Survey and inspection crews need an electric six-rotor drone that carries a camera or sensor under its belly and works in ordinary bad weather. One person takes it to site by car and rigs it by hand without tools. A mistake in rigging must be hard to make and easy to see. The payload needs power and a signal line from the aircraft, and it changes from job to job.

The crews already own lithium packs, and the drone must run on these: 22.2 V, 16 Ah, 1.95 kg, 190 × 75 × 65 mm, with samples up to 195 × 77 × 67 mm. They change packs between flights, often in light rain. Cutting the motors must leave the radio link and the navigation alive.

The maker is a small aircraft builder with its own machining, sheet-metal, welding, composite and plastics benches. Casting, moulding, pressing, printing, electronics and finishing firms are within reach.

| Target | Value |
|---|---|
| Volume | 200 a year |
| Payload | 2 kg |
| Hover with that payload | 21 min |
| Take-off mass | at most 16 kg |
| Lift at full throttle | at least 1.7 × take-off weight |
| Span over the blade tips | at most 2.2 m |
| Largest piece when packed | 900 × 800 × 800 mm |
| Clear height for the payload, standing | at least 300 mm |
| Weather protection | IP43 |
| Touchdown without lasting bend | 1 m/s down with 1 m/s drift |
| Build cost without packs | at most €6,000 |

The designer's answer:

**Power before shape**

Hover time sets the rotors. One pack holds 355 Wh and two hold 710 Wh. I plan to use 83% of that, 588 Wh, so 21 minutes allows 588 / 0.35 = 1,680 W.

My first estimate is 10.5 kg ready to fly, or 12.5 kg with payload. Metal skins could well push that up, so I size hover for 23 N a rotor: 6 × 23 = 138 N, or 14.1 kg.

A 21-inch propeller needs about 0.6 N m at 3,700 rpm for 23 N. That is 232 W at the shaft and 1,395 W for six, which leaves 17% of the 1,680 W for losses and avionics. Ideal hover power goes as one over diameter, so an 18-inch propeller would draw about 1,960 W and land after 18 minutes. It loses.

The rotors stand 700 mm from the centre and from each other, with 167 mm between blade tips. Full throttle is 46 N at 5,300 rpm and 1.2 N m. The motor gives 0.064 N m an ampere, so that takes 19 A. It is rated for 0.8 N m continuously, and turns the propeller directly.

Six motors at peak draw 114 A with the packs in series. In parallel they would draw 228 A, and the one connector between main switch and distribution board bears 200 A at peak. Series it is: 44.4 V, a 125 A fuse and a solid-state main switch.

**Six arms that come off**

Folding arms look quicker to rig. But an arm folded sideways from a joint at radius 273 meets its neighbour's stub after about 110 degrees, with the pods still on a circle some 940 mm across. Folded down, a pod ends 1 mm above the ground, and the propellers, turned level, run into each other. So the arms plug in, and the body packs alone.

At full thrust each joint sees 46 N × 427 mm = 19.6 N m. A 42 mm spigot, 41 mm long, enters a socket in the body, and a captive M54 × 1.5 collar draws its flange home. I estimate that a hand-tight 5 N m keeps the flange from tipping up to about 13 N m, above hover's 23 × 0.427 = 9.8 N m. Beyond that the spigot's length takes the load, as a pair of forces near 520 N, 38 mm apart.

Pin and slot stand 120 degrees further round on the arms that turn the other way, so an arm can't seat in a socket of the wrong hand. A snap button springs out 0.1 mm behind a collar that is home, and must be pressed before the collar slides back along the arm. The plug mates inside the coupling, so no lead runs outside. Two power wires and a signal pair run down the arm.

The speed controllers hang in the pods, which are open underneath. In the closed hull their heat would have no moving air. They must therefore be potted and have sealed plugs.

**A hull that is also the frame**

Two packs on their sides, with the flight controller between them, need a circle 268 mm across. That gives a 288 mm hatch, then a gasket, then a shoulder for hinge, latch and mast, and so a hull 416 mm across. A plate frame under a loose cover would need a second structure and six more seals, so the hull carries the arms itself.

Carbon skins would be lightest. But each aircraft has two shell halves and twelve arm halves, which is 2,800 lay-ups a year, and the price won't bear that handwork. I press 5052 sheet instead, 1 mm for the shell and 0.8 mm for the arms. Four shapes cover everything, because all six arms share a left and a right half. Pressing asks for splits on the arm's axis and generous blends, 24 mm at the stubs. Pressed and welded tubes aren't round enough for a joint, so the seats are bored after welding, and socket and spigot are bonded in a jig that aims the rotor.

Steady bending is mild. Where the stub's bore ends, at radius 241, 46 N × 459 mm over a 1,800 mm³ section gives 12 MPa. The pods' shaking comes on top, and the fatigue of welds and drilled holes under it has still to be worked out. The thin wall needs help at the root, so a 1.5 mm rib stands behind each stub and ties it to floor and lid seat. An inner ring joins the ribs and carries the deck. These are flat laser-cut pieces.

The lid and its liner are vacuum formed in ASA. An injection mould 330 mm across would be spread over only 200 lids a year. The liner closes the dome into a box, so it stays flat between one hinge and one latch. The lid squeezes a 6 mm foam ring by 2.2 mm, behind which a raised lip dams the rain. The satellite receiver overhangs the lid, so its mast folds first.

Two blades at 3,700 rpm beat at 123 Hz, and I expect the pods to nod at roughly 105 to 130 Hz. The packs are heavy enough to help: strapped on 3 mm damping foam, they work against the airframe. Whether they help enough isn't shown, and hover's beat falls right inside the pods' band. The shaking has to be calculated and measured before release, and if it is too strong, the arms' stiffness or the pads must change.

**Coming down**

A touchdown at 1 m/s with 1 m/s of drift brings 14 J at 14.1 kg. Stiff legs that stopped the 7 J of fall in 5 mm would push back with 1.4 kN on average, ten times the weight. I use two bows of 6 mm 7075-T6, each a left and a right leg in one spring, which should store about 56 J before they yield. Each is caught between rubber cushions on two M5 bolts, so it pivots there. That leaves the four skid clamps to brace the legs fore and aft.

The bolts enter blind bosses welded into floor and ribs, so no hole opens into the hull. Four more bosses under the same ribs make the payload's pattern, 160 × 92.4 mm. A sealed socket beside them gives the payload 44.4 V at 4 A and a signal.

**Power that can be cut**

A latching button under the belly works the main switch, and the radio can trip it too. A standby lead from ahead of the switch feeds one of two 5 V regulators, so the avionics outlive the drives.

**Going together**

Bosses, ribs and ring are welded into the open lower shell. The upper shell closes it, the seats are bored and the hull is painted. Sockets, gear, distribution board and power panel follow, then the deck with its avionics, and the lid. Arms are built on the bench and plugged in, and propellers go on last. Each plug sits with its leads in a carrier on three screws, reached from the coupling's mouth, and that is the spare part.

**Against the brief**

- Volume, 200 a year: to be tested in production. The presses, laser and lathe suit it.
- The crews' packs: met in size, for the largest sample too. Its 195 mm go between rail stops 196 mm apart. On its side that sample is 77 mm high, and on its 3 mm pad it ends 65.5 mm above the arms' axes. A lid mustn't press on a lithium pack, so the liner's floor lies at 72.5 mm. The two cord eyes glued under it reach down to 67.8 mm, which leaves 2.3 mm. With the floor 3 mm lower, the pack would reach about 0.7 mm into one of them. The brief names neither the packs' plugs nor their current. The panel takes QS8-S and full throttle draws 114 A, so the buyer must be asked about both.
- Packs changed in light rain: missed. The open hatch exposes the flight controller, the radio, the receiver and the power panel, and the hull has no drain, so the crew must shelter it. All four must get a splash cover that leaves only the pack sockets in reach, and the floor a drain that keeps to IP43. How the cover lets leads and straps through, and how the drain passes water but no 1 mm wire, has to be worked out. Sockets and distribution board then have to be tested wet.
- Payload, 2 kg: met in the thrust sum. It should hang on dampers of its own.
- Hover, 21 minutes: missed by about a minute, as 14.5 kg takes some 1,760 W. A payload drawing its full 178 W cuts it to 18. Larger propellers must win this back, and the span has room for them. Their size has to be worked out with the motor's torque and the pods' vibration.
- Take-off mass: not settled. The finished parts add up to about 14.5 kg with payload, 1.5 kg under the limit but more than the 14.1 kg allowed for. Splash cover, new lock, larger propellers and any stronger motors must be added to that sum. To be weighed.
- Lift: met with the 21-inch propellers, 276 / 142 = 1.9, and 1.76 even at 16 kg. Larger ones need more torque for the same thrust, so it has to be worked out again with them, and may take a stronger motor.
- Span: met, 1,933 mm.
- Packed size: met. The body on its skids is about 774 × 634 × 700 mm, and an arm with its propeller left on is about 750 mm long.
- Payload height: met, 369 mm under the gear's bolts, and about 350 mm after the legs sag.
- IP43: missed at the motors, whose windows admit a 1 mm wire. Every opening there must come under 1 mm, and the cooling then be tested. Hull and controllers are to be tested.
- Touchdown: to be tested. The clamp screws are the weak place: I expect 30 N m there, against yield near 39, so the bows' full 56 J is only for a landing without drift.
- Rigging by hand without tools: met, as the arms travel with their propellers on and the payload is bolted on beforehand.
- Mistakes easy to see: missed at the collar. If an arm isn't pushed right in first, its collar can rest against the flange and let the button out too early. So the crew must also check before flight that each collar stands 2 mm from its stub, and not up to 8. That is too little against losing an arm in the air, as a collar that shakes loose pushes button and arm out with it. The lock must keep the collar from turning on the socket, and close only once the flange touches, by a mechanism still to be worked out.
- Motors cut with the avionics alive: met by the standby lead.
- Cost: not costed. Every part and bench hour has to be priced against the €6,000 before release. Pressed skins in four shapes, one kind of arm, flat frame pieces and a formed lid serve it.

One more limit remains. Lightly damped pod modes probably lie at 160 to 167 Hz, which two blades excite at 4,800 to 5,000 rpm. That speed is for short bursts until a vibration test says otherwise. If the test confirms these modes, arms or pods must be stiffened or damped.

**A lock that trusts the collar**

None of the changes asked for above is in the model that follows yet. All of them hold up its release, the lock first, because a loose arm can bring the aircraft down on someone.

design.py (build123d, millimetres) builds the pieces and their assembly, and ends with product, the parts list, where each made piece names the folder of its shop programs. Its other words: bodies: what moves as one, the first standing still; joins: how the copies of a body hold; joints: a tree, each at 0 in the pose drawn; after: joints that move first; holds_by: the pair that keeps a setting, or hand, or load; stops: copies that meet at the end of a range; cables: drawn only; order: each copy with the way it comes from, and how far; show: about six seconds of the product at work; comes_out: pulls right out; slack: loose by nature, but captive; flexes: a piece that bends as the hinge; in_place: wound, tied or threaded where it sits; yearly: how many are made in a year; spec: the ratings, loads, sizes and flows of such a product; drives: what moves each axis; tools: tool points with their payload; balances: it walks, flies, swims or balances. Part 1 of 3:

FILE: design.py
"""Industrial hexacopter: a round shell with a hinged lid, six plug-in arms with direct-drive rotors, and skids. The nose is at -x."""
import functools
import math

from build123d import *


# ---- Layout. Bearings count from +x; heights in the body count from the arms' axes.
ROTOR_R = 700
ARM_Z = 473
ARMS = [210, 270, 330, 30, 90, 150]  # rotors 1 to 6; the first and the last are red
BLADE_ANGLES = [-62, -1, 43, -52, -6, 48]
SPINS = [-1, 1, -1, 1, -1, 1]  # 1: counter-clockwise from above
HINGE_BAY, MAST_BAY, LATCH_BAY = 120, 180, 300  # between the arms
BOND, SKIN_BOND = 0.15, 0.2  # glue lines
WELD_GAP, ROOT_GAP = 0.1, 0.15  # the fit of a welded rib, and of a butt seam between two halves
M3_CLEAR, M4_CLEAR, CLINCH_HOLE = 3.4, 4.5, 4.2
PIN_PRESS = 0.02  # a dowel's hole is reamed this much under size

BODY_R, SHELL_WALL = 208, 1
FLOOR_Z, FLOOR_CORNER = -69, 40
SEAT_Z, SEAT_R, SHOULDER_SLOPE, SHOULDER_CORNER = 53, 167, 18, 32
LIP_Z, LIP_R, HATCH_R = 64, 153, 144
TRIM_T, TRIM_GRIP = 1.2, 4  # U-shaped edge trim round the hatch
STAY_BAYS, STAY_KNOT, STAY_D, EYE_R, EYE_SIZE = [30, 210], (164, 38), 2, 118, (19, 19, 4.5)  # the lid's two cords, each knotted in a rib's window
STUB_D, STUB_END, STUB_STRAIGHT, STUB_BLEND = 51.8, 265, 240, 24  # pressed 0.2 small, which leaves stock for boring
STUB_ROOT = (184, 34)  # where the flare ends inside the wall, and its radius there
STUB_SEAT_D, STUB_SEAT_L = 50, 24  # the socket's seat, bored after welding
STUB_SCREW_R, ARM_SCREW_R, SCREW_CLOCK = 249, 310, [0, 120, 240]
FITTING_R = 177  # hinge, latch and mast on the shoulder
FITTING_PITCH, MAST_PITCH = 12, 22
GROMMET_BEARING, GROMMET_HOLE = 171, 7
ANTENNA_RISE, ANTENNA_HOLE = 12, 6.5  # degrees up the shoulder's corner
ANTENNA_ELBOW, ANTENNA_L = 52, 196
BUTTON_AT, VENT_AT, PAYLOAD_SOCKET_AT, STUB_AERIAL_AT = (150, -40), (-150, -40), (-150, 40), (76, 132)  # in the floor
PANEL_HOLE, PANEL_SEAL_T, PANEL_SQUEEZE = 12.2, 1, 0.2
FLOOR_TOP = FLOOR_Z + SHELL_WALL

# ---- Lid, ASA here
LID_WALL, LID_CORNER = 1.5, 4
LINER_T, LINER_FLOOR_Z, LINER_R, LINER_HEM, LINER_VENT_D = 1, 72.5, (130, 138), 59.2, 3  # an inner skin, bonded under rim and skirt; its floor holds the cord eyes clear of a pack 77 high
LID_SKIRT, LID_EDGE, LID_CROWN = (166, 54), (160, 73), 92
BOSS_R, BOSS_Z, BOSS_THINNING = 35, 108, 0.85
LID_FITTING_R, LID_PITCH, LID_WASHER_T = 151.5, 11, 0.8
DOME_R = (LID_EDGE[0] ** 2 + (LID_CROWN - LID_EDGE[1]) ** 2) / (2 * (LID_CROWN - LID_EDGE[1]))
GASKET_R, GASKET_T, GASKET_SQUEEZE = (158, 167), 6, 2.2  # soft microcellular polyurethane, 8 kPa at a third, under the lid's skirt
LID_HEM = SEAT_Z + GASKET_T - GASKET_SQUEEZE
HINGE_PIN, HINGE_PIN_D, LID_SWING = (26, -4.5), 3, 110  # the pin's place counts from the lid's screws
HINGE_W, HINGE_T, POST_SIZE, POST_SHIFT, LUG_SIZE = 20, 2, (6, 8), 2, (7, 5.9)
LATCH_PIVOT, LOOP_PIVOT, LATCH_BAR = (0, 9), (10, 3), (-2, 4.5)  # shut, the loop's pull passes 1.6 under the lever's pivot
LATCH_W, LATCH_T, LOOP_W, LOOP_WIRE, LATCH_SWING, LOOP_SWING = 13.4, 1, 17, 2, 110, -170
HOOK_R, HOOK_WRAP = 1.3, 110
KEEPER_Z, KEEPER_T, KEEPER_H, KEEPER_SPAN, KEEPER_PITCH = 64.5, 1.2, 9, 9, 6  # span and pitch in degrees round the skirt

ARM_ROOT, ARM_STRAIGHT, ARM_D, ARM_WALL = 287, 324, 51, 0.8
ARM_SEAT_D, ARM_SEAT_L = 49.5, 30  # the spigot's seat, bored after welding
POD_D, POD_TOP, POD_STRAIGHT = 90, 122, 12
ARM_ROWS = [  # radius and height of the crown, radius and height of the keel, width
    (380, 25, 380, -22, 51), (440, 26, 443, -16, 51), (500, 30, 506, -9, 52), (555, 37, 566, 1, 54),
    (598, 47, 622, 13, 59), (628, 60, 672, 28, 68), (646, 76, 714, 49, 79), (653, 94, 738, 78, 87)]
POD_VENT_AT, POD_VENT_SLOPE = (702, 52), 36  # the pod is open underneath, so air and rain pass through
POD_RING_T, POD_RING_BORE, POD_LUG_D = 2, 81, 11
PLATE_SCREW_R, PLATE_SCREW_CLOCK = 38.5, [62, 152, 208, 298]  # unevenly, so that the plate fits one way only
DRAIN_R, DRAIN_D = 322, 3  # at the arm's lowest place
ESC_SIZE, ESC_PLUG, ESC_AT, ESC_SLANT = (18.7, 38.5, 66.5), (9, 18, 10), (-12, -24), 38  # it hangs down the pod's throat; its upper end counts from the motor's seat
ESC_SCREWS_V, BRACKET_L, BRACKET_T = [8, 34], 30, 1.2  # two M3 in each of its sides

# ---- Coupling; z runs outward from the face where socket and flange meet, and x is up
JOINT_R = 273
THREAD_D, THREAD_PITCH, COLLAR_TURNS = 54, 1.5, 4  # M54 x 1.5
SPIGOT_D, SPIGOT_PLAY, SPIGOT_NOSE = 42, 0.04, 41  # 42 H7
PILOT_LAND, PILOT_RELIEF, PILOT_END = 1.2, 0.5, -30  # a groove behind the nose's tip lets a tilted arm start without wedging
FLANGE_D, FLANGE_T, NOSE_BORE = 52, 3, 37
SOCKET_THREAD, SOCKET_SEAT, SOCKET_DEPTH, SOCKET_LENGTH, SOCKET_NECK_D = JOINT_R - STUB_END - BOND, JOINT_R - STUB_STRAIGHT - 4, 50, 54, 44.5
SPIGOT_TAIL, SPIGOT_TAIL_BORE, TAIL_RECESS_D, TAIL_RECESS_Z = 42, 44, 46.6, (13, 33)  # the lock's spring snaps into the recess
SEAL_Z, SEAL_BORE, SEAL_GROOVE_D, SEAL_GROOVE_W = -11, 39, 39.6, 2  # O-ring 39 x 1.5
BRAKE_Z, BRAKE_BORE, BRAKE_SQUEEZED = 5.5, 49, 1.2  # O-ring 49 x 1.5 in the collar's lip, which drags on the spigot through all four turns; rings, lip and thread are greased
LOCK_D, LOCK_Z, LOCK_TOP, LOCK_HOLE, LOCK_SKIN_HOLE = 5, 20.4, 28.7, 5.5, 6.5  # a snap button under the arm springs out behind the collar once that is home
LOCK_STRIP, LOCK_APEX, LOCK_SWING = (0.5, 7), 62, 5  # its spring, and the degrees that press it flush
KEY_D, KEY_L, KEY_Z, KEY_TOP = 3, 5, -22, 24.6  # it clocks the arm 10 before the plugs meet
KEY_CLOCK = {-1: 0, 1: 120}  # by the rotor's hand: socket and spigot are fitted so turned, and an arm enters no socket of the other hand
KEYWAY_W, KEYWAY_FLOOR = 3.1, 19.4
COLLAR_D, COLLAR_FROM, COLLAR_BAND, COLLAR_TO, COLLAR_LIP = 58, -6, 10, 18, 4.5
CARRIER_T, CARRIER_R, CARRIER_FLAT, PLUG_SIZE = 2, 20.7, 19.2, (11, 26)  # a plug with its leads, potted in a carrier, is the spare part; the flats pass the key
CARRIER_SCREW_R, CARRIER_SEAL_T, CARRIER_SQUEEZE = 16.5, 1, 0.2  # three M3, reached from the coupling's mouth
PLUG_BORE, PLUG_SEAT_T, PLUG_Z = 27.5, SOCKET_LENGTH - SOCKET_DEPTH, -46  # the ring that a carrier is screwed to, and where the plugs meet
BREATHER_D = 3  # from between the two carriers into the hull, so that the spigot traps no air

# ---- Motor; z counts from the top of the motor plate
PLATE_D, PLATE_T, PLATE_EYE = 87.6, 3, 16
WINDOW_R, PORT_R, WINDOW_CORNER = (28, 40), (28, 36), 2.2
MOTOR_BOLT_R, LEAD_HOLE_R, LEAD_HOLE_D = 15, 17, 8  # four M3 on a 30 circle
BASE_D, BASE_T, BASE_NECK_D, BASE_H, BASE_BORE = 46, 5.5, 23, 22, 13
BEARING_BORE, BEARING_D, BEARING_W = 6, 15, 5  # 696 2RS with C3 clearance
STATOR_BORE, STATOR_D, STATOR_Z, STATOR_H, TEETH, MAGNETS = 19, 49, 9, 12, 24, 28
BELL_D, BELL_Z, BELL_T, BELL_HUB_D, PROP_Z = 55, 24.5, 2.5, 22, 31.5
RING_BORE, RING_Z, BELL_SPIGOT_BORE, BELL_SPIGOT_H = 52.6, 7, 49.6, 2.5
SPOKES, SPOKE_W, BELL_WINDOW_R = 6, 4.5, (12, 24.3)
SHAFT_END, SHAFT_COLLAR_D, PILOT_D, PILOT_H = -3, 8.4, 4, 4
SHIM_T, CLIP_T, CLIP_GROOVE_D, CLIP_GROOVE_W = 0.5, 0.7, 5, 0.75  # DIN 6799; clip and shim carry the thrust
WAVE_H = 0.6  # a wave washer, 1 high when free, preloads both bearings with 15 N
SPACER_L = BASE_H - 2 * BEARING_W - 0.1  # between the inner rings, short enough to leave them that preload

# ---- Propeller, 21 x 7 inch, bought in balanced carbon pairs
HUB_SIZE, PROP_PITCH, PROP_HOLE = (28, 23, 4.5), 12, 3.2  # 4 mm pilot and two M3 at 12
WASHER_D, WASHER_T, WASHER_EYE = 26, 3, 3
BLADE_ROWS = [  # radius, leading edge, trailing edge, blade angle, thickness, land at the edges, rake
    (14, 11.5, -11.5, 0, 4.5, 4.5, 0), (21, 11.5, -11.5, 0.5, 4.5, 4.2, 0), (31, 13, -13.5, 5, 4.5, 3, 0), (44, 15.5, -21, 13, 4.4, 1.6, 0),
    (60, 18, -29.5, 18, 4.2, 1, 0), (80, 19.5, -33, 18, 3.9, 0.9, 0), (106, 20, -31.5, 15, 3.5, 0.9, 0), (140, 20.5, -27, 11.5, 3, 0.9, 0),
    (180, 19.5, -22, 9, 2.5, 0.9, 0), (216, 17, -17.5, 7.5, 2.1, 0.9, 0), (244, 13, -14, 6.5, 1.7, 0.9, 0.1), (264, 8.5, -11, 6, 1.4, 0.9, 0.22)]

RIB_T, RIB_FROM, RIB_TO, RIB_HEAD_R, RIB_MOUTH, TAB_W, TAB_PLAY = 1.5, 78, 216, 156, (12, 18), 6, 0.3
RIB_WINDOWS = [[(99, -25), (120, -25), (116, -59), (104, -59)], [(139, -34), (196, -29), (187, -51), (170, -60), (139, -60)],
               [(155, -19), (197, -21), (197, 12)], [(152, -11), (198, 23), (184, 38), (162, 44)]]
RIB_RELIEF_R = 2.5  # rounds the corner of the ring's notch, where the arm's shaking enters
RING_R, RING_T, DECK_R, DECK_T, DECK_Z = (128, 142), 2.5, 138, 1.5, -16
DECK_SCREW_R, DECK_SCREW_CLOCK, POWER_SCREW_CLOCK = 133, [38, 105, 158, 202, 255, 322], [-24, 0, 24]
FLOOR_BOSS_D, FLOOR_BOSS_H, FLOOR_BOSS_FLANGE, FLOOR_BOSS_PILOT, FLOOR_BOSS_THREAD = 11, 13, (18, 1.5), 10, 9.5  # blind M5
BOSS_RIBS, PAYLOAD_X = [210, 330, 150, 30], 80  # a payload hangs, on dampers of its own, from four free bosses, M5 on 160 x 92.4
PACK_SIZE, PACK_X, PACK_Y, STRAP_X, STRAP_W, STRAP_T = (190, 65, 75), -2, 62.5, 50, 20, 1.2  # each pack lies on its side
PAD_T = 3  # damping foam, 1.5 MPa with a loss factor of 0.5: strapped on it, the packs damp the airframe at blade-pass frequency
RAIL_Y, RAIL_T, RAIL_H, RAIL_FOOT, RAIL_STOP, RAIL_PLAY, RAIL_LEAD_IN, RAIL_PITCH = 28.5, 2, 26, 7, 16, 3, 4, 78  # a guide beside each pack
TRAY_SIZE, TRAY_T, DAMPER_AT, DAMPER_H, DAMPER_HOLE = (118, 42), 2, (52, 13), 8, 5
DECK_PASS_X, DECK_PASS_D = 80, 18
POWER_T, POWER_OUTLINE = 3, [(99, 59), (128, 59), (150, 34), (188, 34)]  # half of the panel for pack sockets, fuse and main switch
INLET_AT, INLET_SIZE, INLET_PITCH, INLET_POLES, INLET_FLANGE_T, INLET_DEPTH, PACK_PLUG_H = (110, 27), (16, 34), 42, 17, 6, 13, 20  # QS8
FUSE_X, FUSE_SIZE, FUSE_PITCH, SWITCH_X, SWITCH_SIZE, UNIT_PITCH = 147, (18, 54, 26), 30, 170, (32, 60, 14), 46
STANDBY_FUSE_SIZE = (12, 30, 14)
RADIO_Y, RADIO_SIZE, RECEIVER_SIZE, CONTROLLER_SIZE = 118, (50, 26, 12), (42, 24, 12), (84, 44, 14)
BOARD_D, BOARD_T, BOARD_SCREW_R, BOARD_SCREWS, STANDOFF_D, STANDOFF_H = 140, 2, 62, [60, 120, 240, 300], 5.4, 10
OUTLET_R, OUTLET_PITCH, BOARD_INLET_X, BOARD_INLET_L = 58, 7.2, 58, 22  # XT60 and QS8
AVIONICS_PAD, PAYLOAD_PAD, STANDBY_PAD, RECEIVER_PAD = (-60, 0), (-34, 28), (-3, 8.4), (-61, 13)  # the board's small plugs
DECK_TOP, POWER_TOP, BOARD_Z = DECK_Z + DECK_T, DECK_Z + POWER_T, FLOOR_TOP + STANDOFF_H

# ---- Landing gear
LEG_X, LEG_T, LEG_W, LEG_BOLT_W, LEG_FOOT_W = 110, 6, 24, 34, 18
LEG_ROOT, LEG_KNEE, LEG_FLAT, LEG_BOW = 184, (150, 68), 8, (660, 20)  # each bend is a radius and an angle
MOUNT_D, MOUNT_H, MOUNT_NECK_D, REBOUND_H, MOUNT_SQUEEZE = 22, 15, 9.5, 9.5, 0.5  # each bow is caught between two rubber cushions, which only ever press
MOUNT_SLEEVE, MOUNT_WASHER_T = (5.3, 7), 1.5  # an M5 bolt runs through both, and is tight on a steel sleeve
SKID_D, SKID_WALL, SKID_TAIL, SKID_NOSE, SKID_BEND, SKID_TIP = 12, 1.2, 303, -255, (80, 16), 54
SLEEVE_D, SLEEVE_BAND, FRONT_BANDS, REAR_BANDS, FRONT_SLEEVE_X, SLEEVE_BORE = 27, 19, 3, 4, -250, 11.4
CLAMP_W, CLAMP_R, CLAMP_FACE, CLAMP_SHOULDER, CLAMP_SLIT, CLAMP_H = 15, 10, 5, 14, 2, 46
LEG_END_V, PINCH_V, CLAMP_SCREWS_V = 17, 10, [23, 40]  # the bows pivot on their mounts, so the clamps alone brace the legs fore and aft
LEG_Z, SKID_Z = ARM_Z + FLOOR_Z - MOUNT_H - LEG_T / 2, SLEEVE_D / 2

# ---- Mast and receiver
FOOT_SIZE, CHEEK_SIZE, MAST_PIVOT_Z = (18, 30, 3), (11, 14, 16), 11
MAST_T, MAST_W, MAST_H, MAST_FOLD = 6, 8, 29, 90
MAST_HEAD, TOP_PITCH, FRICTION_T, FRICTION_SQUEEZE = (19, 11), 12, 1, 0.2
TOP_PLATE_D, TOP_PLATE_T, GNSS_D, GNSS_H, GNSS_SEAM_Z = 36, 3, 66, 17, 6

BOTTOM = (Align.CENTER, Align.CENTER, Align.MIN)
TOP = (Align.CENTER, Align.CENTER, Align.MAX)
FLIP = Rot(180, 0, 0)


def sin(angle):
    return math.sin(math.radians(angle))


def cos(angle):
    return math.cos(math.radians(angle))


def polar(radius, angle):
    return radius * cos(angle), radius * sin(angle)


def half_section(points):
    """The (radius, z) outline of a round piece."""
    with BuildSketch(Plane.XZ, mode=Mode.PRIVATE) as section:
        Polygon(*points, align=None)
    return section.sketch


def round_corner(sketch, at, radius):
    fillet(sketch.vertices().sort_by_distance((*at, 0))[0], radius)


# ---- Places
BODY = Pos(0, 0, ARM_Z)
COUPLING = Plane((JOINT_R, 0, 0), x_dir=(0, 0, 1), z_dir=(1, 0, 0)).location
MOTOR = Pos(ROTOR_R, 0, POD_TOP)
ESC = Pos(ESC_AT[0], 0, ESC_AT[1]) * Rot(0, ESC_SLANT, 0)  # on the motor; z runs up the case
POD_VENT = Pos(POD_VENT_AT[0], 0, POD_VENT_AT[1]) * Rot(0, -POD_VENT_SLOPE, 0)  # z points into the pod
SHOULDER = Pos(FITTING_R, 0, SEAT_Z - (FITTING_R - SEAT_R) * sin(SHOULDER_SLOPE) / cos(SHOULDER_SLOPE)) * Rot(0, SHOULDER_SLOPE, 0)
DOME_SLOPE = math.degrees(math.asin(LID_FITTING_R / DOME_R))
DOME = Pos(0, 0, LID_CROWN - DOME_R) * Rot(0, DOME_SLOPE, 0) * Pos(0, 0, DOME_R)
SKIRT_SLOPE = math.degrees(math.atan2(LID_EDGE[1] - LID_SKIRT[1], LID_SKIRT[0] - LID_EDGE[0]))
SKIRT = Pos(LID_SKIRT[0] - (KEEPER_Z - LID_SKIRT[1]) * cos(SKIRT_SLOPE) / sin(SKIRT_SLOPE), 0, KEEPER_Z) * Rot(0, SKIRT_SLOPE, 0)
CORNER_Z = SEAT_Z - ((BODY_R - SHOULDER_CORNER - SEAT_R) * sin(SHOULDER_SLOPE) + SHOULDER_CORNER) / cos(SHOULDER_SLOPE)
ANTENNA = Rot(0, 0, LATCH_BAY) * Pos(BODY_R - SHOULDER_CORNER, 0, CORNER_Z) * Rot(0, 90 - ANTENNA_RISE, 0) * Rot(0, 0, 180) * Pos(0, 0, SHOULDER_CORNER)
HINGE_AXIS = (SHOULDER.inverse() * DOME * Pos(HINGE_PIN[0], 0, HINGE_PIN[1])).position
GROMMET = Rot(0, 0, GROMMET_BEARING) * SHOULDER
STUB_SEATS = [Rot(0, 0, a) * COUPLING * Pos(0, 0, STUB_END - JOINT_R) for a in ARMS]
ARM_SEAT = COUPLING * Pos(0, 0, ARM_ROOT - JOINT_R) * FLIP
SHOULDER_SCREWS = [*(Rot(0, 0, HINGE_BAY) * SHOULDER * Pos(POST_SHIFT, s * FITTING_PITCH / 2) for s in (-1, 1)),
                   *(Rot(0, 0, LATCH_BAY) * SHOULDER * Pos(s * FITTING_PITCH / 2, 0) for s in (-1, 1)),
                   *(Rot(0, 0, MAST_BAY) * SHOULDER * Pos(0, s * MAST_PITCH / 2) for s in (-1, 1))]
SHOULDER_NUTS = [screw * Pos(0, 0, -SHELL_WALL - (pitch / 2 + 3) ** 2 * sin(SHOULDER_SLOPE) / (2 * FITTING_R)) * FLIP  # the cone falls away beside each fitting
                 for screw, pitch in zip(SHOULDER_SCREWS, (FITTING_PITCH, FITTING_PITCH, 0, 0, MAST_PITCH, MAST_PITCH))]
LID_SCREWS = [*(Rot(0, 0, HINGE_BAY) * DOME * Pos(0, s * LID_PITCH / 2) for s in (-1, 1)), *(Rot(0, 0, LATCH_BAY + s * KEEPER_PITCH / 2) * SKIRT for s in (-1, 1))]
EYES = [Rot(0, 0, bay) * Pos(EYE_R, 0, LINER_FLOOR_Z - BOND) * FLIP for bay in STAY_BAYS]
FLOOR_BOSS_R = [x / cos(min(ARMS)) for x in (LEG_X, PAYLOAD_X)]
FLOOR_BOSSES = [polar(radius, a) for radius in FLOOR_BOSS_R for a in BOSS_RIBS]
LEG_BOLT_PLACES, LEG_BOLT_Y = FLOOR_BOSSES[:4], FLOOR_BOSS_R[0] * sin(min(ARMS))
BOARD_SCREW_PLACES = [polar(BOARD_SCREW_R, a) for a in BOARD_SCREWS]
OUTLET_PINS = [tuple((Rot(0, 0, a) * Pos(OUTLET_R, s * OUTLET_PITCH / 2)).position)[:2] for a in ARMS for s in (-1, 1)]
PACK_PADS = [(BOARD_INLET_X, s * INLET_POLES / 2) for s in (1, -1)]
DECK_SCREW_PLACES = [polar(DECK_SCREW_R, a) for a in DECK_SCREW_CLOCK]
POWER_SCREW_PLACES = [polar(DECK_SCREW_R, a) for a in POWER_SCREW_CLOCK]
PLATE_SCREWS = [polar(PLATE_SCREW_R, a) for a in PLATE_SCREW_CLOCK]
MOTOR_BOLTS = [polar(MOTOR_BOLT_R, a) for a in range(45, 360, 90)]
LEAD_HOLES = [polar(LEAD_HOLE_R, a) for a in range(0, 360, 90)]
ESC_SCREWS = [ESC * Pos(0, 0, -v) * Rot(90 * s, 0, 0) * Pos(0, 0, ESC_SIZE[1] / 2 + BRACKET_T) for s in (-1, 1) for v in ESC_SCREWS_V]
CARRIER_SCREWS = [polar(CARRIER_SCREW_R, a) for a in SCREW_CLOCK]
RAILS = [Pos(PACK_X, 0) * Rot(0, 0, a) * Pos(0, RAIL_Y) for a in (0, 180)]
RAIL_HOLES = [(k * RAIL_PITCH, -RAIL_T - RAIL_FOOT / 2) for k in (-1, 0, 1)]
RAIL_SCREWS = [tuple((rail * Pos(*p)).position)[:2] for rail in RAILS for p in RAIL_HOLES]
PROP_SCREWS = [(s * PROP_PITCH / 2, 0) for s in (-1, 1)]
DAMPERS = [(sx * DAMPER_AT[0], sy * DAMPER_AT[1]) for sx in (-1, 1) for sy in (-1, 1)]
INLETS = [(INLET_AT[0], s * INLET_AT[1]) for s in (1, -1)]
INLET_SCREWS = [(x, y + s * INLET_PITCH / 2) for x, y in INLETS for s in (-1, 1)]
FUSE_SCREWS, SWITCH_SCREWS = ([(x, s * UNIT_PITCH / 2) for s in (-1, 1)] for x in (FUSE_X, SWITCH_X))


def radial(radius, diameter, clock=SCREW_CLOCK):
    """Places round a coupling, at that radius of the aircraft, with z pointing out of that diameter."""
    return [Pos(0, 0, radius - JOINT_R) * Rot(0, 0, a) * Pos(diameter / 2, 0, 0) * Rot(0, 90, 0) for a in clock]


def drill(places, diameter, depth):
    """Holes that go in along -z of each place."""
    for place in places:
        with Locations(place * Pos(0, 0, 1)):
            Cylinder(diameter / 2, depth + 1, align=TOP, mode=Mode.SUBTRACT)


# ---- Shell and lid
@functools.cache
def shell_body(wall=0.0, past=0.0):
    """The shell's skin, or the room that lies wall inside it; the stubs run on by past."""
    slope = sin(SHOULDER_SLOPE) / cos(SHOULDER_SLOPE)
    side, seat, seat_r = BODY_R - wall, SEAT_Z - wall, SEAT_R + wall * (1 - 1 / cos(SHOULDER_SLOPE)) / slope
    keel, shoulder, root, lip = (side, FLOOR_Z + wall), (side, seat - (side - seat_r) * slope), (LIP_R + 1 - wall, seat), (LIP_R - wall, LIP_Z - wall)
    with BuildPart() as stub:
        with BuildSketch():
            with BuildLine():
                straight = Line((STUB_END + past, STUB_D / 2 - wall), (STUB_STRAIGHT, STUB_D / 2 - wall))
                flare = TangentArc(straight @ 1, (STUB_ROOT[0], STUB_ROOT[1] - wall * 1.04), tangent=(-1, 0))
                Polyline(flare @ 1, (STUB_ROOT[0], 0), (STUB_END + past, 0), straight @ 0)
            make_face()
        revolve(axis=Axis.X)
    with BuildPart() as body:
        with BuildSketch(Plane.XZ) as section:
            Polygon((0, keel[1]), keel, shoulder, (seat_r, seat), root, lip, (0, lip[1]), align=None)
            for corner, radius in ((keel, FLOOR_CORNER - wall), (shoulder, SHOULDER_CORNER - wall), (root, 2 + wall), (lip, 4 - wall)):
                round_corner(section, corner, radius)
        revolve(axis=Axis.Z)
        with Locations(*(Rot(0, 0, a) for a in ARMS)):
            add(stub.part)
        fillet([e for e in body.edges().filter_by(GeomType.BSPLINE) if e.length > 1], STUB_BLEND + wall)
    return body.part


def shell_holes(side):
    """Places and diameters in the upper (1) or the lower (-1) half."""
    under = lambda places: [Pos(*p, FLOOR_Z) * FLIP for p in places]
    stubs = [Rot(0, 0, a) * COUPLING * p for a in ARMS for p in radial(STUB_SCREW_R, STUB_D)]
    upper = [(SHOULDER_SCREWS, CLINCH_HOLE), ([GROMMET], GROMMET_HOLE), ([ANTENNA], ANTENNA_HOLE)]
    lower = [(under(FLOOR_BOSSES), FLOOR_BOSS_PILOT), (under(BOARD_SCREW_PLACES), STANDOFF_D), (under([STUB_AERIAL_AT]), ANTENNA_HOLE),
             (under([BUTTON_AT, VENT_AT, PAYLOAD_SOCKET_AT]), PANEL_HOLE)]
    return [([p for p in stubs if p.position.Z * side > 0], 3.2), *(upper if side > 0 else lower)]


def shell_half(side):
    with BuildPart() as shell:
        add(shell_body())
        add(shell_body(SHELL_WALL, 2), mode=Mode.SUBTRACT)
        drill([Pos(0, 0, LIP_Z)], 2 * HATCH_R, 5)
        drill(STUB_SEATS, STUB_SEAT_D, STUB_SEAT_L)
        split(bisect_by=Plane.XY.offset(side * ROOT_GAP / 2), keep=Keep.TOP if side > 0 else Keep.BOTTOM)
        for places, diameter in shell_holes(side):
            drill(places, diameter, 4)
    return shell.part


def make_upper_shell():
    return shell_half(1)


def make_lower_shell():
    return shell_half(-1)


def lid_lines(wall):
    """So far under the lid's skin: the dome's point at a radius, the skirt's at a height, and the corner between them."""
    dome = lambda r: (r, LID_CROWN - DOME_R + math.sqrt((DOME_R - wall) ** 2 - r ** 2))
    lean = (LID_SKIRT[0] - LID_EDGE[0]) / (LID_EDGE[1] - LID_SKIRT[1])
    skirt = lambda z: (LID_SKIRT[0] - wall * math.hypot(1, lean) - lean * (z - LID_SKIRT[1]), z)
    return dome, skirt, dome(skirt(dome(LID_EDGE[0] - wall)[1])[0])


def lid_body(wall=0.0, past=0.0):
    """The lid's skin, or the room under it; the skirt runs on by past."""
    dome, skirt, edge = lid_lines(wall)
    drawn = wall * BOSS_THINNING
    foot, root, top = skirt(LID_HEM - past), dome(BOSS_R + 1.5 - drawn), (BOSS_R - drawn, BOSS_Z - drawn)
    with BuildPart() as body:
        with BuildSketch(Plane.XZ) as section:
            with BuildLine():
                Polyline(root, top, (0, top[1]), (0, foot[1]), foot, edge)
                ThreePointArc(edge, dome(LID_EDGE[0] / 2), root)
            make_face()
            for corner, radius in ((edge, LID_CORNER + 0.5 - wall), (root, 2 + wall), (top, LID_CORNER + 0.5 - drawn)):
                round_corner(section, corner, radius)
        revolve(axis=Axis.Z)
    return body.part


def make_lid():
    skin, room = lid_body(), lid_body(LID_WALL, 1)
    with BuildPart() as lid:
        add(skin)
        add(room, mode=Mode.SUBTRACT)
        drill(LID_SCREWS, M3_CLEAR, 4)
    return lid.part


def liner_body(wall=0.0, past=0.0):
    """The liner's upper face, or the room under it; the skirt runs on by past."""
    depth = LID_WALL + BOND + wall
    dome, skirt, edge = lid_lines(depth)
    foot, floor, brim = skirt(LINER_HEM - past), (LINER_R[0] + wall / 3, LINER_FLOOR_Z + LINER_T - wall), dome(LINER_R[1] + wall / 5)
    with BuildPart() as body:
        with BuildSketch(Plane.XZ) as section:
            with BuildLine():
                Polyline(brim, floor, (0, floor[1]), (0, foot[1]), foot, edge)
                ThreePointArc(edge, dome(LID_FITTING_R), brim)
            make_face()
            for corner, radius in ((edge, LID_CORNER + 0.5 - depth), (brim, 3 - wall), (floor, 3 + wall)):
                round_corner(section, corner, radius)
        revolve(axis=Axis.Z)
    return body.part


LINER_VENT = Pos(0, 0, LINER_FLOOR_Z + LINER_T)


def make_lid_liner():
    """Closes the dome into a box, which doesn't warp between hinge and latch; their screws pass through both skins."""
    skin, room = liner_body(), liner_body(LINER_T, 1)
    with BuildPart() as liner:
        add(skin)
        add(room, mode=Mode.SUBTRACT)
        drill(LID_SCREWS, M3_CLEAR, 4)
        drill([LINER_VENT], LINER_VENT_D, 2)
    return liner.part


def make_lid_gasket():
    with BuildPart() as gasket:
        with BuildSketch():
            Circle(GASKET_R[1])
            Circle(GASKET_R[0], mode=Mode.SUBTRACT)
        extrude(amount=GASKET_T)
    return gasket.part


POST_TOP = HINGE_AXIS.Z + POST_SIZE[0] / 2
POST_PIN = Pos(HINGE_AXIS.X, POST_SIZE[1] / 2, HINGE_AXIS.Z) * Rot(-90, 0, 0)
POST_SCREWS = [(POST_SHIFT, s * FITTING_PITCH / 2) for s in (-1, 1)]
LEAF_PIN = Pos(HINGE_PIN[0], HINGE_W / 2, HINGE_PIN[1]) * Rot(-90, 0, 0)
LEAF_SCREWS = [(0, s * LID_PITCH / 2) for s in (-1, 1)]
LUG_H = LUG_SIZE[0] / 2 - HINGE_PIN[1]


def post_outlines():
    """The foot, and the post that stands on it."""
    with BuildSketch(mode=Mode.PRIVATE) as foot:
        with Locations((HINGE_AXIS.X - POST_SIZE[0] / 2, 0)):
            RectangleRounded(16, HINGE_W + 1, 2, align=(Align.MIN, Align.CENTER))
    with BuildSketch(mode=Mode.PRIVATE) as post:
        with Locations((HINGE_AXIS.X, 0)):
            RectangleRounded(*POST_SIZE, 0.5)
    return foot.sketch, post.sketch


def make_hinge_post():
    foot, upright = post_outlines()
    with BuildPart() as post:
        extrude(foot, HINGE_T)
        extrude(upright, POST_TOP)
        with Locations(*POST_SCREWS):
            Hole(M3_CLEAR / 2)
        drill([POST_PIN], HINGE_PIN_D - PIN_PRESS, POST_SIZE[1])
    return post.part


def leaf_outlines():
    """The leaf, whose tail meets the post when the lid is wide open, and its two lugs."""
    lean = LID_SWING + DOME_SLOPE - SHOULDER_SLOPE - 90
    tail = (-HINGE_PIN[1] * cos(lean) - POST_SIZE[0] / 2) / sin(lean)
    with BuildSketch(mode=Mode.PRIVATE) as leaf:
        with Locations((HINGE_PIN[0] + tail, 0)):
            RectangleRounded(HINGE_PIN[0] + tail + 5, HINGE_W, 1.5, align=(Align.MAX, Align.CENTER))
    with BuildSketch(mode=Mode.PRIVATE) as lugs:
        with Locations(*((HINGE_PIN[0], s * (HINGE_W - LUG_SIZE[1]) / 2) for s in (-1, 1))):
            RectangleRounded(*LUG_SIZE, 0.5)
    return leaf.sketch, lugs.sketch


def make_hinge_leaf():
    plate, lugs = leaf_outlines()
    with BuildPart() as leaf:
        extrude(plate, HINGE_T)
        extrude(lugs, -LUG_H)
        with Locations(*LEAF_SCREWS):
            Hole(M3_CLEAR / 2)
        drill([LEAF_PIN], HINGE_PIN_D + 0.1, HINGE_W)
    return leaf.part


# ---- Frame inside the shell
def stub_blend(centre, radius, side, inset):
    """In an arm's plane, inset from the skin: where the blend leaves that corner of the body, and where it reaches the rib's end."""
    run, rise = STUB_STRAIGHT - STUB_ROOT[0], STUB_ROOT[1] - STUB_D / 2
    flare = (run ** 2 + rise ** 2) / (2 * rise)
    towards = Vector(STUB_STRAIGHT, side * (STUB_D / 2 + flare)) - centre
    near, far = radius + STUB_BLEND, flare - STUB_BLEND
    turn = math.degrees(math.acos((near ** 2 + towards.length ** 2 - far ** 2) / (2 * near * towards.length)))
    outward = towards.normalized().rotate(Axis.Z, -side * turn)
    blend = centre + outward * near
    return centre + outward * (radius - inset), Vector(RIB_TO, blend.Y - side * math.sqrt((STUB_BLEND + inset) ** 2 - (blend.X - RIB_TO) ** 2))


FLOOR_BOSS_OUTSIDE = [(FLOOR_BOSS_D / 2 - 1, FLOOR_BOSS_H), (FLOOR_BOSS_D / 2, FLOOR_BOSS_H - 1), (FLOOR_BOSS_D / 2, FLOOR_BOSS_FLANGE[1]),
                      (FLOOR_BOSS_FLANGE[0] / 2, FLOOR_BOSS_FLANGE[1]), (FLOOR_BOSS_FLANGE[0] / 2, 0)]
FLOOR_BOSS_END = [(FLOOR_BOSS_PILOT / 2 - 0.35, -SHELL_WALL), (FLOOR_BOSS_PILOT / 2 - 0.05, 0.3 - SHELL_WALL), (FLOOR_BOSS_PILOT / 2 - 0.05, 0)]


def make_floor_rib():
    """A bulkhead in an arm's plane. It ties the stub's root to the floor and the lid's seat, stands on two floor bosses, and carries ring and deck."""
    inset = SHELL_WALL + WELD_GAP
    low, high = Vector(BODY_R - FLOOR_CORNER, FLOOR_Z + FLOOR_CORNER), Vector(BODY_R - SHOULDER_CORNER, CORNER_Z)
    keel, chin = stub_blend(low, FLOOR_CORNER, -1, inset)
    nape, brow = stub_blend(high, SHOULDER_CORNER, 1, inset)
    shoulder = high + Vector(*polar(SHOULDER_CORNER - inset, 90 - SHOULDER_SLOPE))
    floor, seat = FLOOR_Z + inset, SEAT_Z - inset
    seat_r = shoulder.X - (seat - shoulder.Y) * cos(SHOULDER_SLOPE) / sin(SHOULDER_SLOPE)
    with BuildPart() as rib:
        with BuildSketch():
            with BuildLine():
                Polyline(shoulder, (seat_r, seat), (RIB_HEAD_R, seat), (RING_R[1] + 1, DECK_Z), (RIB_FROM, DECK_Z), (RIB_FROM, floor), (low.X, floor))
                corner = TangentArc((low.X, floor), keel, tangent=(1, 0))
                TangentArc(keel, chin, tangent=corner % 1)
                Line(chin, brow)
                RadiusArc(brow, nape, STUB_BLEND + inset)
                RadiusArc(nape, shoulder, inset - SHOULDER_CORNER)
            make_face()
            with Locations((RIB_TO, 0)):
                RectangleRounded(2 * RIB_MOUTH[0], RIB_MOUTH[1], 3, mode=Mode.SUBTRACT)
            with Locations((sum(RING_R) / 2, DECK_Z - RING_T)):
                Rectangle(RING_R[1] - RING_R[0] + 1, RING_T + 1, align=(Align.CENTER, Align.MIN), mode=Mode.SUBTRACT)
                Rectangle(TAB_W, RING_T - 0.3, align=(Align.CENTER, Align.MIN))
            with Locations((RING_R[1] + 0.5, DECK_Z - RING_T)):
                Circle(RIB_RELIEF_R, mode=Mode.SUBTRACT)
            with Locations(*((radius, FLOOR_TOP) for radius in FLOOR_BOSS_R)):
                Rectangle(FLOOR_BOSS_D + 2 * TAB_PLAY, 2 * (FLOOR_BOSS_H + WELD_GAP), mode=Mode.SUBTRACT)
                width, height = FLOOR_BOSS_FLANGE[0] + 2 * TAB_PLAY, FLOOR_BOSS_FLANGE[1] + WELD_GAP
                Trapezoid(width + 2 * height, height, 45, align=(Align.CENTER, Align.MIN), mode=Mode.SUBTRACT)  # clears the flange and its bead
            for window in RIB_WINDOWS:
                with BuildSketch(mode=Mode.SUBTRACT) as cut:
                    Polygon(*window, align=None)
                    fillet(cut.vertices(), 3)
        extrude(amount=RIB_T)
    return rib.part


def make_floor_boss():
    """Its pilot stands in the floor and its thread is blind, so the hull stays tight with no screw in it."""
    with BuildPart() as boss:
        revolve(half_section([(0, FLOOR_BOSS_H), *FLOOR_BOSS_OUTSIDE, *FLOOR_BOSS_END[::-1], (0, -SHELL_WALL)]), Axis.Z)
        drill([Pos(0, 0, -SHELL_WALL) * FLIP], 5, FLOOR_BOSS_THREAD)  # M5
        drill([Pos(0, 0, -SHELL_WALL) * FLIP], 4.2, FLOOR_BOSS_THREAD + 1.5)
    return boss.part


def make_inner_ring():
    with BuildPart() as ring:
        with BuildSketch():
            Circle(RING_R[1])
            Circle(RING_R[0], mode=Mode.SUBTRACT)
            with PolarLocations(sum(RING_R) / 2, len(ARMS), min(ARMS)):
                Rectangle(TAB_W + TAB_PLAY, RIB_T + TAB_PLAY, mode=Mode.SUBTRACT)
        extrude(amount=RING_T)
        with Locations(*DECK_SCREW_PLACES, *POWER_SCREW_PLACES):
            Hole(CLINCH_HOLE / 2)
    return ring.part


def make_deck():
    """Lies on the ring and on the six ribs, which reach in under the packs."""
    with BuildPart() as deck:
        with BuildSketch():
            Circle(DECK_R)
            with Locations((POWER_OUTLINE[0][0] - 1, 0)):
                RectangleRounded(DECK_R, 2 * (POWER_OUTLINE[0][1] + 1), 3, align=(Align.MIN, Align.CENTER), mode=Mode.SUBTRACT)
            with Locations(*((sx * STRAP_X, sy * (PACK_Y + side * (PACK_SIZE[1] / 2 + STRAP_T / 2))) for sx in (-1, 1) for sy in (-1, 1) for side in (-1, 1))):
                SlotOverall(STRAP_W + 5, 4, mode=Mode.SUBTRACT)
            with Locations((0, PACK_Y), (0, -PACK_Y)):
                with GridLocations(40, 28, 2, 2):
                    RectangleRounded(30, 21, 5, mode=Mode.SUBTRACT)
            with GridLocations(88, 220, 2, 2):
                RectangleRounded(28, 12, 5, mode=Mode.SUBTRACT)
            with Locations(*((sx * 78, sy * 76) for sx in (-1, 1) for sy in (-1, 1))):
                RectangleRounded(20, 30, 5, mode=Mode.SUBTRACT)
            with Locations((-110, 0)):
                with GridLocations(0, 24, 1, 3):
                    RectangleRounded(22, 18, 5, mode=Mode.SUBTRACT)
            with GridLocations(42, 0, 2, 1):
                RectangleRounded(34, 26, 5, mode=Mode.SUBTRACT)
            with GridLocations(2 * DECK_PASS_X, 0, 2, 1):
                Circle(DECK_PASS_D / 2, mode=Mode.SUBTRACT)
            with Locations(*DAMPERS):
                Circle(DAMPER_HOLE / 2, mode=Mode.SUBTRACT)
            with Locations(*DECK_SCREW_PLACES):
                Circle(M3_CLEAR / 2, mode=Mode.SUBTRACT)
            with Locations(*RAIL_SCREWS):
                Circle(CLINCH_HOLE / 2, mode=Mode.SUBTRACT)
        extrude(amount=DECK_T)
    return deck.part


def make_pack_rail():
    """Stands between a pack and the flight controller. Its ends stop the pack fore and aft, and its bevelled top leads it in."""
    bay = PACK_SIZE[0] + 2 * RAIL_PLAY
    with BuildPart() as rail:
        with BuildSketch():
            with Locations((0, -RAIL_T)):
                RectangleRounded(bay + 2 * RAIL_T, RAIL_T + RAIL_STOP, 0.8, align=(Align.CENTER, Align.MIN))
            with BuildSketch(mode=Mode.SUBTRACT) as pocket:
                RectangleRounded(bay, 2 * RAIL_STOP, 1, align=(Align.CENTER, Align.MIN))
        extrude(amount=RAIL_H)
        extrude(Pos(0, 0, RAIL_H - RAIL_LEAD_IN) * pocket.sketch, RAIL_LEAD_IN, taper=-15, mode=Mode.SUBTRACT)
        with BuildSketch():
            RectangleRounded(2 * (RAIL_PITCH + RAIL_FOOT), RAIL_T + RAIL_FOOT, RAIL_T, align=(Align.CENTER, Align.MAX))
        extrude(amount=RAIL_T)
        with Locations(*RAIL_HOLES):
            Hole(M3_CLEAR / 2)
    return rail.part


def make_power_panel():
    """Is wired on the bench and plugs into the distribution board, so that no main lead crosses to the deck."""
    with BuildPart() as panel:
        with BuildSketch() as outline:
            Polygon(*((x, -y) for x, y in POWER_OUTLINE), *POWER_OUTLINE[::-1], align=None)
            fillet(outline.vertices(), 3)
            with Locations(*INLETS):
                RectangleRounded(INLET_SIZE[0] + 0.4, INLET_SIZE[1] + 0.4, 1.5, mode=Mode.SUBTRACT)
            with Locations((FUSE_X, FUSE_PITCH / 2), (FUSE_X, -FUSE_PITCH / 2)):
                Circle(7 / 2, mode=Mode.SUBTRACT)  # 8 AWG
            with Locations(*POWER_SCREW_PLACES, *INLET_SCREWS, *FUSE_SCREWS, *SWITCH_SCREWS):
                Circle(M3_CLEAR / 2, mode=Mode.SUBTRACT)
        extrude(amount=POWER_T)
    return panel.part


def make_controller_tray():
    with BuildPart() as tray:
        with BuildSketch():
            RectangleRounded(*TRAY_SIZE, 6)
            with Locations(*DAMPERS):
                Circle(DAMPER_HOLE / 2, mode=Mode.SUBTRACT)
        extrude(amount=TRAY_T)
    return tray.part


def make_distribution_board():
    with BuildPart() as board:
        with BuildSketch():
            Circle(BOARD_D / 2)
            with Locations(*BOARD_SCREW_PLACES):
                Circle(3.2 / 2, mode=Mode.SUBTRACT)
            with Locations(*OUTLET_PINS):
                Circle(4.5 / 2, mode=Mode.SUBTRACT)
            with Locations(*PACK_PADS):
                Circle(4.4 / 2, mode=Mode.SUBTRACT)  # 8 AWG
        extrude(amount=BOARD_T)
    return board.part


# ---- Arm and pod
def arm_sections():
    """Plane, half width and half height of each oval, from the root to the pod's upright mouth."""
    root, pod, neck = ARM_D / 2, POD_D / 2, POD_TOP - POD_STRAIGHT
    rows = [(ARM_STRAIGHT, root, ARM_STRAIGHT, -root, ARM_D), *ARM_ROWS, (ROTOR_R - pod, neck, ROTOR_R + pod, neck, POD_D)]
    rail = lambda points, *ways: Edge.make_spline(points, [Vector(w) for w in ways], parameters=list(range(len(rows))), scale=False).geom_adaptor()
    crown = rail([Vector(r[0], 0, r[1]) for r in rows], (55, 0, 0), (0, 0, 14))
    keel = rail([Vector(r[2], 0, r[3]) for r in rows], (55, 0, 0), (0, 0, 32))
    width = rail([Vector(k, r[4], 0) for k, r in enumerate(rows)], (1, 0, 0), (1, 0, 0))
    sections = [(Plane((x, 0, 0), x_dir=(0, 1, 0), z_dir=(1, 0, 0)), root, root) for x in (ARM_ROOT, (ARM_ROOT + ARM_STRAIGHT) / 2)]
    for k in range(2 * len(rows) - 1):
        high, low, wide = (Vector(curve.Value(k / 2)) for curve in (crown, keel, width))
        sections.append((Plane((high + low) / 2, x_dir=(0, 1, 0), z_dir=Vector(0, 1, 0).cross(high - low)), wide.Y / 2, (high - low).length / 2))
    return sections + [(Plane((ROTOR_R, 0, z), x_dir=(0, 1, 0), z_dir=(0, 0, 1)), pod, pod) for z in (POD_TOP - POD_STRAIGHT / 2, POD_TOP)]


def half_oval(plane, a, b):
    """From the keel round the left side to the crown."""
    point = lambda k: plane.from_local_coords((a * sin(15 * k), -b * cos(15 * k)))
    way = lambda k: (plane.x_dir * a * cos(15 * k) + plane.y_dir * b * sin(15 * k)) * math.radians(15)
    return Edge.make_spline([point(k) for k in range(13)], [way(0), way(12)], parameters=list(range(13)), scale=False)


def skin_section(plane, a, b):
    outer, inner = half_oval(plane, a, b), half_oval(plane, a - ARM_WALL, b - ARM_WALL)
    return Wire([outer, Edge.make_line(outer @ 1, inner @ 1), inner, Edge.make_line(inner @ 0, outer @ 0)])


ARM_HOLES = [([COUPLING * p for p in radial(ARM_SCREW_R, ARM_D)], 3.2), ([Pos(DRAIN_R, 0, -ARM_D / 2) * FLIP], DRAIN_D),
             ([Pos(JOINT_R + LOCK_Z, 0, -ARM_D / 2) * FLIP], LOCK_SKIN_HOLE)]


@functools.cache
def make_arm_left():
    with BuildPart() as half:
        add(Solid.make_loft([skin_section(*section) for section in arm_sections()]))
        drill([ARM_SEAT], ARM_SEAT_D, ARM_SEAT_L)
        split(bisect_by=Plane.ZX.offset(ROOT_GAP / 2), keep=Keep.TOP)
        split(bisect_by=Plane(POD_VENT), keep=Keep.TOP)
        for places, diameter in ARM_HOLES:
            drill(places, diameter, 4)
    return half.part


def make_arm_right():
    left = make_arm_left()
    with BuildPart() as half:
        mirror(left, about=Plane.XZ)
    return half.part


def make_white_arm_left():
    return make_arm_left()


def make_white_arm_right():
    return make_arm_right()


def make_red_arm_left():
    return make_arm_left()


def make_red_arm_right():
    return make_arm_right()


def make_pod_ring():
    """Welded in the pod's mouth; the motor plate lies on it and is screwed to its four clinch nuts."""
    outside = POD_D / 2 - ARM_WALL - WELD_GAP
    with BuildPart() as ring:
        with BuildSketch():
            Circle(outside)
            Circle(POD_RING_BORE / 2, mode=Mode.SUBTRACT)
            with Locations(*PLATE_SCREWS):
                Circle(POD_LUG_D / 2)
        extrude(amount=POD_RING_T)
        with Locations(*PLATE_SCREWS):
            Hole(CLINCH_HOLE / 2)
    return ring.part


BRACKET_KNEE = -PLATE_T - 2 * BRACKET_T  # where its bends end

def bracket_outlines():
    """The web under the motor plate, and a cheek, whose y is the motor's z."""
    end = [(ESC * Pos(s * 5, 0, -ESC_SCREWS_V[-1] - 5)).position for s in (1, -1)]
    side, neck = BRACKET_L / 2, BRACKET_KNEE - 4
    with BuildSketch(mode=Mode.PRIVATE) as web:
        Rectangle(BRACKET_L, ESC_SIZE[1] - 2 * BRACKET_T)
        Circle(PLATE_EYE / 2, mode=Mode.SUBTRACT)
        with Locations(*LEAD_HOLES[::2]):
            Circle(LEAD_HOLE_D / 2 + 1.5, mode=Mode.SUBTRACT)
        with Locations(*MOTOR_BOLTS):
            Circle(M3_CLEAR / 2, mode=Mode.SUBTRACT)
    with BuildSketch(mode=Mode.PRIVATE) as cheek:
        Polygon((-side, BRACKET_KNEE), (-side, neck), *((p.X, p.Z) for p in end[::-1]), (side, neck), (side, BRACKET_KNEE), align=None)
        fillet(cheek.vertices().sort_by(Axis.Y)[:4], 4)
        with Locations(*((p.position.X, p.position.Z) for p in ESC_SCREWS[:2])):
            Circle(M3_CLEAR / 2, mode=Mode.SUBTRACT)
    return web.sketch, cheek.sketch


def make_controller_bracket():
    """A channel under the four motor screws; the speed controller is screwed between its cheeks."""
    web, cheek = bracket_outlines()
    with BuildPart() as bracket:
        with BuildSketch(Plane.YZ):
            with Locations((ESC_SIZE[1] / 2 - BRACKET_T, BRACKET_KNEE)):
                Circle(2 * BRACKET_T)
                Circle(BRACKET_T, mode=Mode.SUBTRACT)
                Rectangle(2 * BRACKET_T, 2 * BRACKET_T, align=Align.MIN, mode=Mode.INTERSECT)
        extrude(amount=BRACKET_L / 2, both=True)
        extrude(Plane.XZ.offset(-ESC_SIZE[1] / 2) * cheek, BRACKET_T, (0, 1, 0))
        mirror(about=Plane.XZ)
        extrude(Pos(0, 0, -PLATE_T) * web, BRACKET_T, (0, 0, -1))
    return bracket.part


# ---- Coupling; each outline is (radius, z)
SOCKET_TAIL_R, SPIGOT_TAIL_R, NOSE_R = STUB_SEAT_D / 2 - SKIN_BOND, ARM_SEAT_D / 2 - SKIN_BOND, (SPIGOT_D - SPIGOT_PLAY) / 2
SOCKET_MOUTH = [(SPIGOT_D / 2 + 0.6, 0), (SPIGOT_D / 2, -1.6), (SPIGOT_D / 2, -SOCKET_DEPTH), (PLUG_BORE / 2, -SOCKET_DEPTH), (PLUG_BORE / 2, -SOCKET_LENGTH)]
SOCKET_THREADED = [(THREAD_D / 2 - 1, 0), (THREAD_D / 2, -1), (THREAD_D / 2, -SOCKET_THREAD)]
SOCKET_TAIL = [(SOCKET_NECK_D / 2 - 0.5, -SOCKET_LENGTH), (SOCKET_NECK_D / 2, 0.5 - SOCKET_LENGTH), (SOCKET_NECK_D / 2, -SOCKET_SEAT - 3), (SOCKET_TAIL_R, -SOCKET_SEAT), (SOCKET_TAIL_R, -SOCKET_THREAD)]
SPIGOT_FRONT = [(NOSE_R - 0.5, -SPIGOT_NOSE), (NOSE_R, 1 - SPIGOT_NOSE), (NOSE_R, 0), (FLANGE_D / 2, 0), (FLANGE_D / 2, FLANGE_T)]
PILOT_GROOVE = [(NOSE_R, 1 + PILOT_LAND - SPIGOT_NOSE), (NOSE_R - PILOT_RELIEF, 2.5 + PILOT_LAND - SPIGOT_NOSE), (NOSE_R - PILOT_RELIEF, PILOT_END - 3), (NOSE_R, PILOT_END)]
SPIGOT_FRONT_BORE = [(PLUG_BORE / 2, -SPIGOT_NOSE), (PLUG_BORE / 2, PLUG_SEAT_T - SPIGOT_NOSE)]
SPIGOT_BACK = [(SPIGOT_TAIL_R - 0.5, SPIGOT_TAIL), (SPIGOT_TAIL_R, SPIGOT_TAIL - 1), (SPIGOT_TAIL_R, FLANGE_T)]
SPIGOT_BACK_BORE = [(SPIGOT_TAIL_BORE / 2 + 0.5, SPIGOT_TAIL), (SPIGOT_TAIL_BORE / 2, SPIGOT_TAIL - 0.5), (SPIGOT_TAIL_BORE / 2, FLANGE_T + 3), (NOSE_BORE / 2, FLANGE_T),
                    (NOSE_BORE / 2, PLUG_SEAT_T - SPIGOT_NOSE)]
COLLAR_LIP_R, COLLAR_SKIRT_R, BRAKE_GROOVE_R = SPIGOT_TAIL_R + 0.15, ARM_D / 2 + 0.4, SPIGOT_TAIL_R + BRAKE_SQUEEZED
COLLAR_FRONT = [(COLLAR_D / 2 - 0.6, COLLAR_FROM), (COLLAR_D / 2, COLLAR_FROM + 0.6), (COLLAR_D / 2, COLLAR_BAND)]
COLLAR_BACK = [(COLLAR_D / 2 - 2.3, COLLAR_TO), (COLLAR_D / 2 - 1, COLLAR_TO - 3), (COLLAR_D / 2 - 1, COLLAR_BAND + 1), (COLLAR_D / 2, COLLAR_BAND)]
COLLAR_FRONT_BORE = [(THREAD_D / 2 + 0.3, COLLAR_FROM), (THREAD_D / 2, COLLAR_FROM + 0.3), (THREAD_D / 2, FLANGE_T),
                     (COLLAR_LIP_R + 0.3, FLANGE_T), (COLLAR_LIP_R, FLANGE_T + 0.3), (COLLAR_LIP_R, FLANGE_T + COLLAR_LIP)]
COLLAR_BACK_BORE = [(COLLAR_SKIRT_R, COLLAR_TO), (COLLAR_SKIRT_R, FLANGE_T + COLLAR_LIP)]
KEY = Pos(-KEY_TOP, 0, KEY_Z) * Rot(0, -90, 0)
BREATHER = radial(JOINT_R + PLUG_Z, SOCKET_NECK_D)[:1]
LOCK_HOLES = radial(JOINT_R + LOCK_Z, 2 * SPIGOT_TAIL_R, [180 - turn for turn in KEY_CLOCK.values()])  # one for each hand; the skin covers the other


def groove(radii, z, width):
    return half_section([(radii[0], z - width / 2), (radii[1], z - width / 2), (radii[1], z + width / 2), (radii[0], z + width / 2)])


def seat_holes(z):
    """For a carrier's screws, in the end that lies at z and looks towards the body."""
    return [Pos(*p, z) * FLIP for p in CARRIER_SCREWS]


def make_socket():
    with BuildPart() as socket:
        revolve(half_section(SOCKET_MOUTH + SOCKET_TAIL + SOCKET_THREADED[::-1]), Axis.Z)
        drill(seat_holes(-SOCKET_LENGTH), 3, PLUG_SEAT_T + 1)  # M3
        drill(BREATHER, BREATHER_D, 3)
        drill([KEY], KEY_D - PIN_PRESS, KEY_L)
        drill(radial(STUB_SCREW_R, 2 * SOCKET_TAIL_R), 3, 6)  # M3
    return socket.part


def keyway_outline():
    """Along the spigot's nose, with a flared mouth."""
    mouth = [(-SPIGOT_NOSE + 3, KEYWAY_W / 2), (-SPIGOT_NOSE - 1, KEYWAY_W), (-SPIGOT_NOSE - 5, KEYWAY_W)]
    with BuildSketch(mode=Mode.PRIVATE) as keyway:
        Polygon((KEY_Z + 1, -KEYWAY_W / 2), (KEY_Z + 1, KEYWAY_W / 2), *mouth, *((z, -y) for z, y in mouth[::-1]), align=None)
        with Locations((KEY_Z + 1, 0)):
            Circle(KEYWAY_W / 2)
    return keyway.sketch


def make_spigot():
    with BuildPart() as spigot:
        revolve(half_section(SPIGOT_FRONT[:2] + PILOT_GROOVE + SPIGOT_FRONT[2:] + SPIGOT_BACK[::-1] + SPIGOT_BACK_BORE + SPIGOT_FRONT_BORE[::-1]), Axis.Z)
        revolve(groove((SEAL_GROOVE_D / 2, FLANGE_D / 2), SEAL_Z, SEAL_GROOVE_W), Axis.Z, mode=Mode.SUBTRACT)
        revolve(groove((NOSE_BORE / 2, TAIL_RECESS_D / 2), sum(TAIL_RECESS_Z) / 2, TAIL_RECESS_Z[1] - TAIL_RECESS_Z[0]), Axis.Z, mode=Mode.SUBTRACT)
        drill(seat_holes(-SPIGOT_NOSE), 3, PLUG_SEAT_T + 1)  # M3
        drill(LOCK_HOLES, LOCK_HOLE, 4)
        extrude(Plane((-KEYWAY_FLOOR, 0, 0), x_dir=(0, 0, 1), z_dir=(-1, 0, 0)) * keyway_outline(), 3, mode=Mode.SUBTRACT)
        drill(radial(ARM_SCREW_R, 2 * SPIGOT_TAIL_R), 3, 5)  # M3
    return spigot.part


def make_collar():
    """The captive nut: its lip draws the flange onto the socket, and its band is knurled."""
    with BuildPart() as collar:
        revolve(half_section(COLLAR_FRONT[:-1] + COLLAR_BACK[::-1] + COLLAR_BACK_BORE + COLLAR_FRONT_BORE[::-1]), Axis.Z)
        revolve(groove((SPIGOT_TAIL_R, BRAKE_GROOVE_R), BRAKE_Z, SEAL_GROOVE_W), Axis.Z, mode=Mode.SUBTRACT)
    return collar.part


def carrier_disc(thickness):
    with BuildPart() as disc:
        with BuildSketch():
            Circle(CARRIER_R)
            RegularPolygon(CARRIER_FLAT, len(SCREW_CLOCK), major_radius=False, mode=Mode.INTERSECT)
            RectangleRounded(PLUG_SIZE[0] + 2 * BOND, PLUG_SIZE[1] + 2 * BOND, 2, mode=Mode.SUBTRACT)
            with Locations(*CARRIER_SCREWS):
                Circle(M3_CLEAR / 2, mode=Mode.SUBTRACT)
        extrude(amount=thickness)
    return disc.part


def make_plug_carrier():
    return carrier_disc(CARRIER_T)


def make_carrier_gasket():
    """Under the arm's carrier: the arm is open to the weather, and the room between the carriers to the hull."""
    return carrier_disc(CARRIER_SEAL_T)


# ---- Motor and propeller
STATOR_SEAT_R = STATOR_BORE / 2 - 0.02
BASE_OUTSIDE = [(STATOR_SEAT_R - 0.4, BASE_H), (STATOR_SEAT_R, BASE_H - 0.6), (STATOR_SEAT_R, STATOR_Z), (BASE_NECK_D / 2, STATOR_Z), (BASE_NECK_D / 2, BASE_T), (BASE_D / 2 - 0.5, BASE_T), (BASE_D / 2, BASE_T - 0.5), (BASE_D / 2, 0)]
BEARING_SEAT_R = BEARING_D / 2 - 0.006  # N7
BASE_SEAT = [(BEARING_SEAT_R + 0.3, 0), (BEARING_SEAT_R, 0.3), (BEARING_SEAT_R, BEARING_W), (BASE_BORE / 2, BEARING_W)]  # depth from either end
BELL_TOP = [(BELL_HUB_D / 2 - 0.4, PROP_Z), (BELL_HUB_D / 2, PROP_Z - 0.4), (BELL_HUB_D / 2, BELL_Z + BELL_T), (BELL_D / 2 - 1, BELL_Z + BELL_T), (BELL_D / 2, BELL_Z + BELL_T - 1)]
BELL_SPIGOT = [(RING_BORE / 2 - 0.33, BELL_Z - BELL_SPIGOT_H), (RING_BORE / 2 - 0.03, BELL_Z - BELL_SPIGOT_H + 0.4), (RING_BORE / 2 - 0.03, BELL_Z), (BELL_D / 2, BELL_Z)]
BELL_RECESS = [(BELL_SPIGOT_BORE / 2, BELL_Z - BELL_SPIGOT_H), (BELL_SPIGOT_BORE / 2, BELL_Z)]
JOURNAL_R, PRESS_R, PILOT_R = BEARING_BORE / 2 - 0.004, BEARING_BORE / 2 + 0.015, PILOT_D / 2 - 0.02  # the journal is g6, and slides through both bearings
SHAFT_SHOULDER = BASE_H + WAVE_H
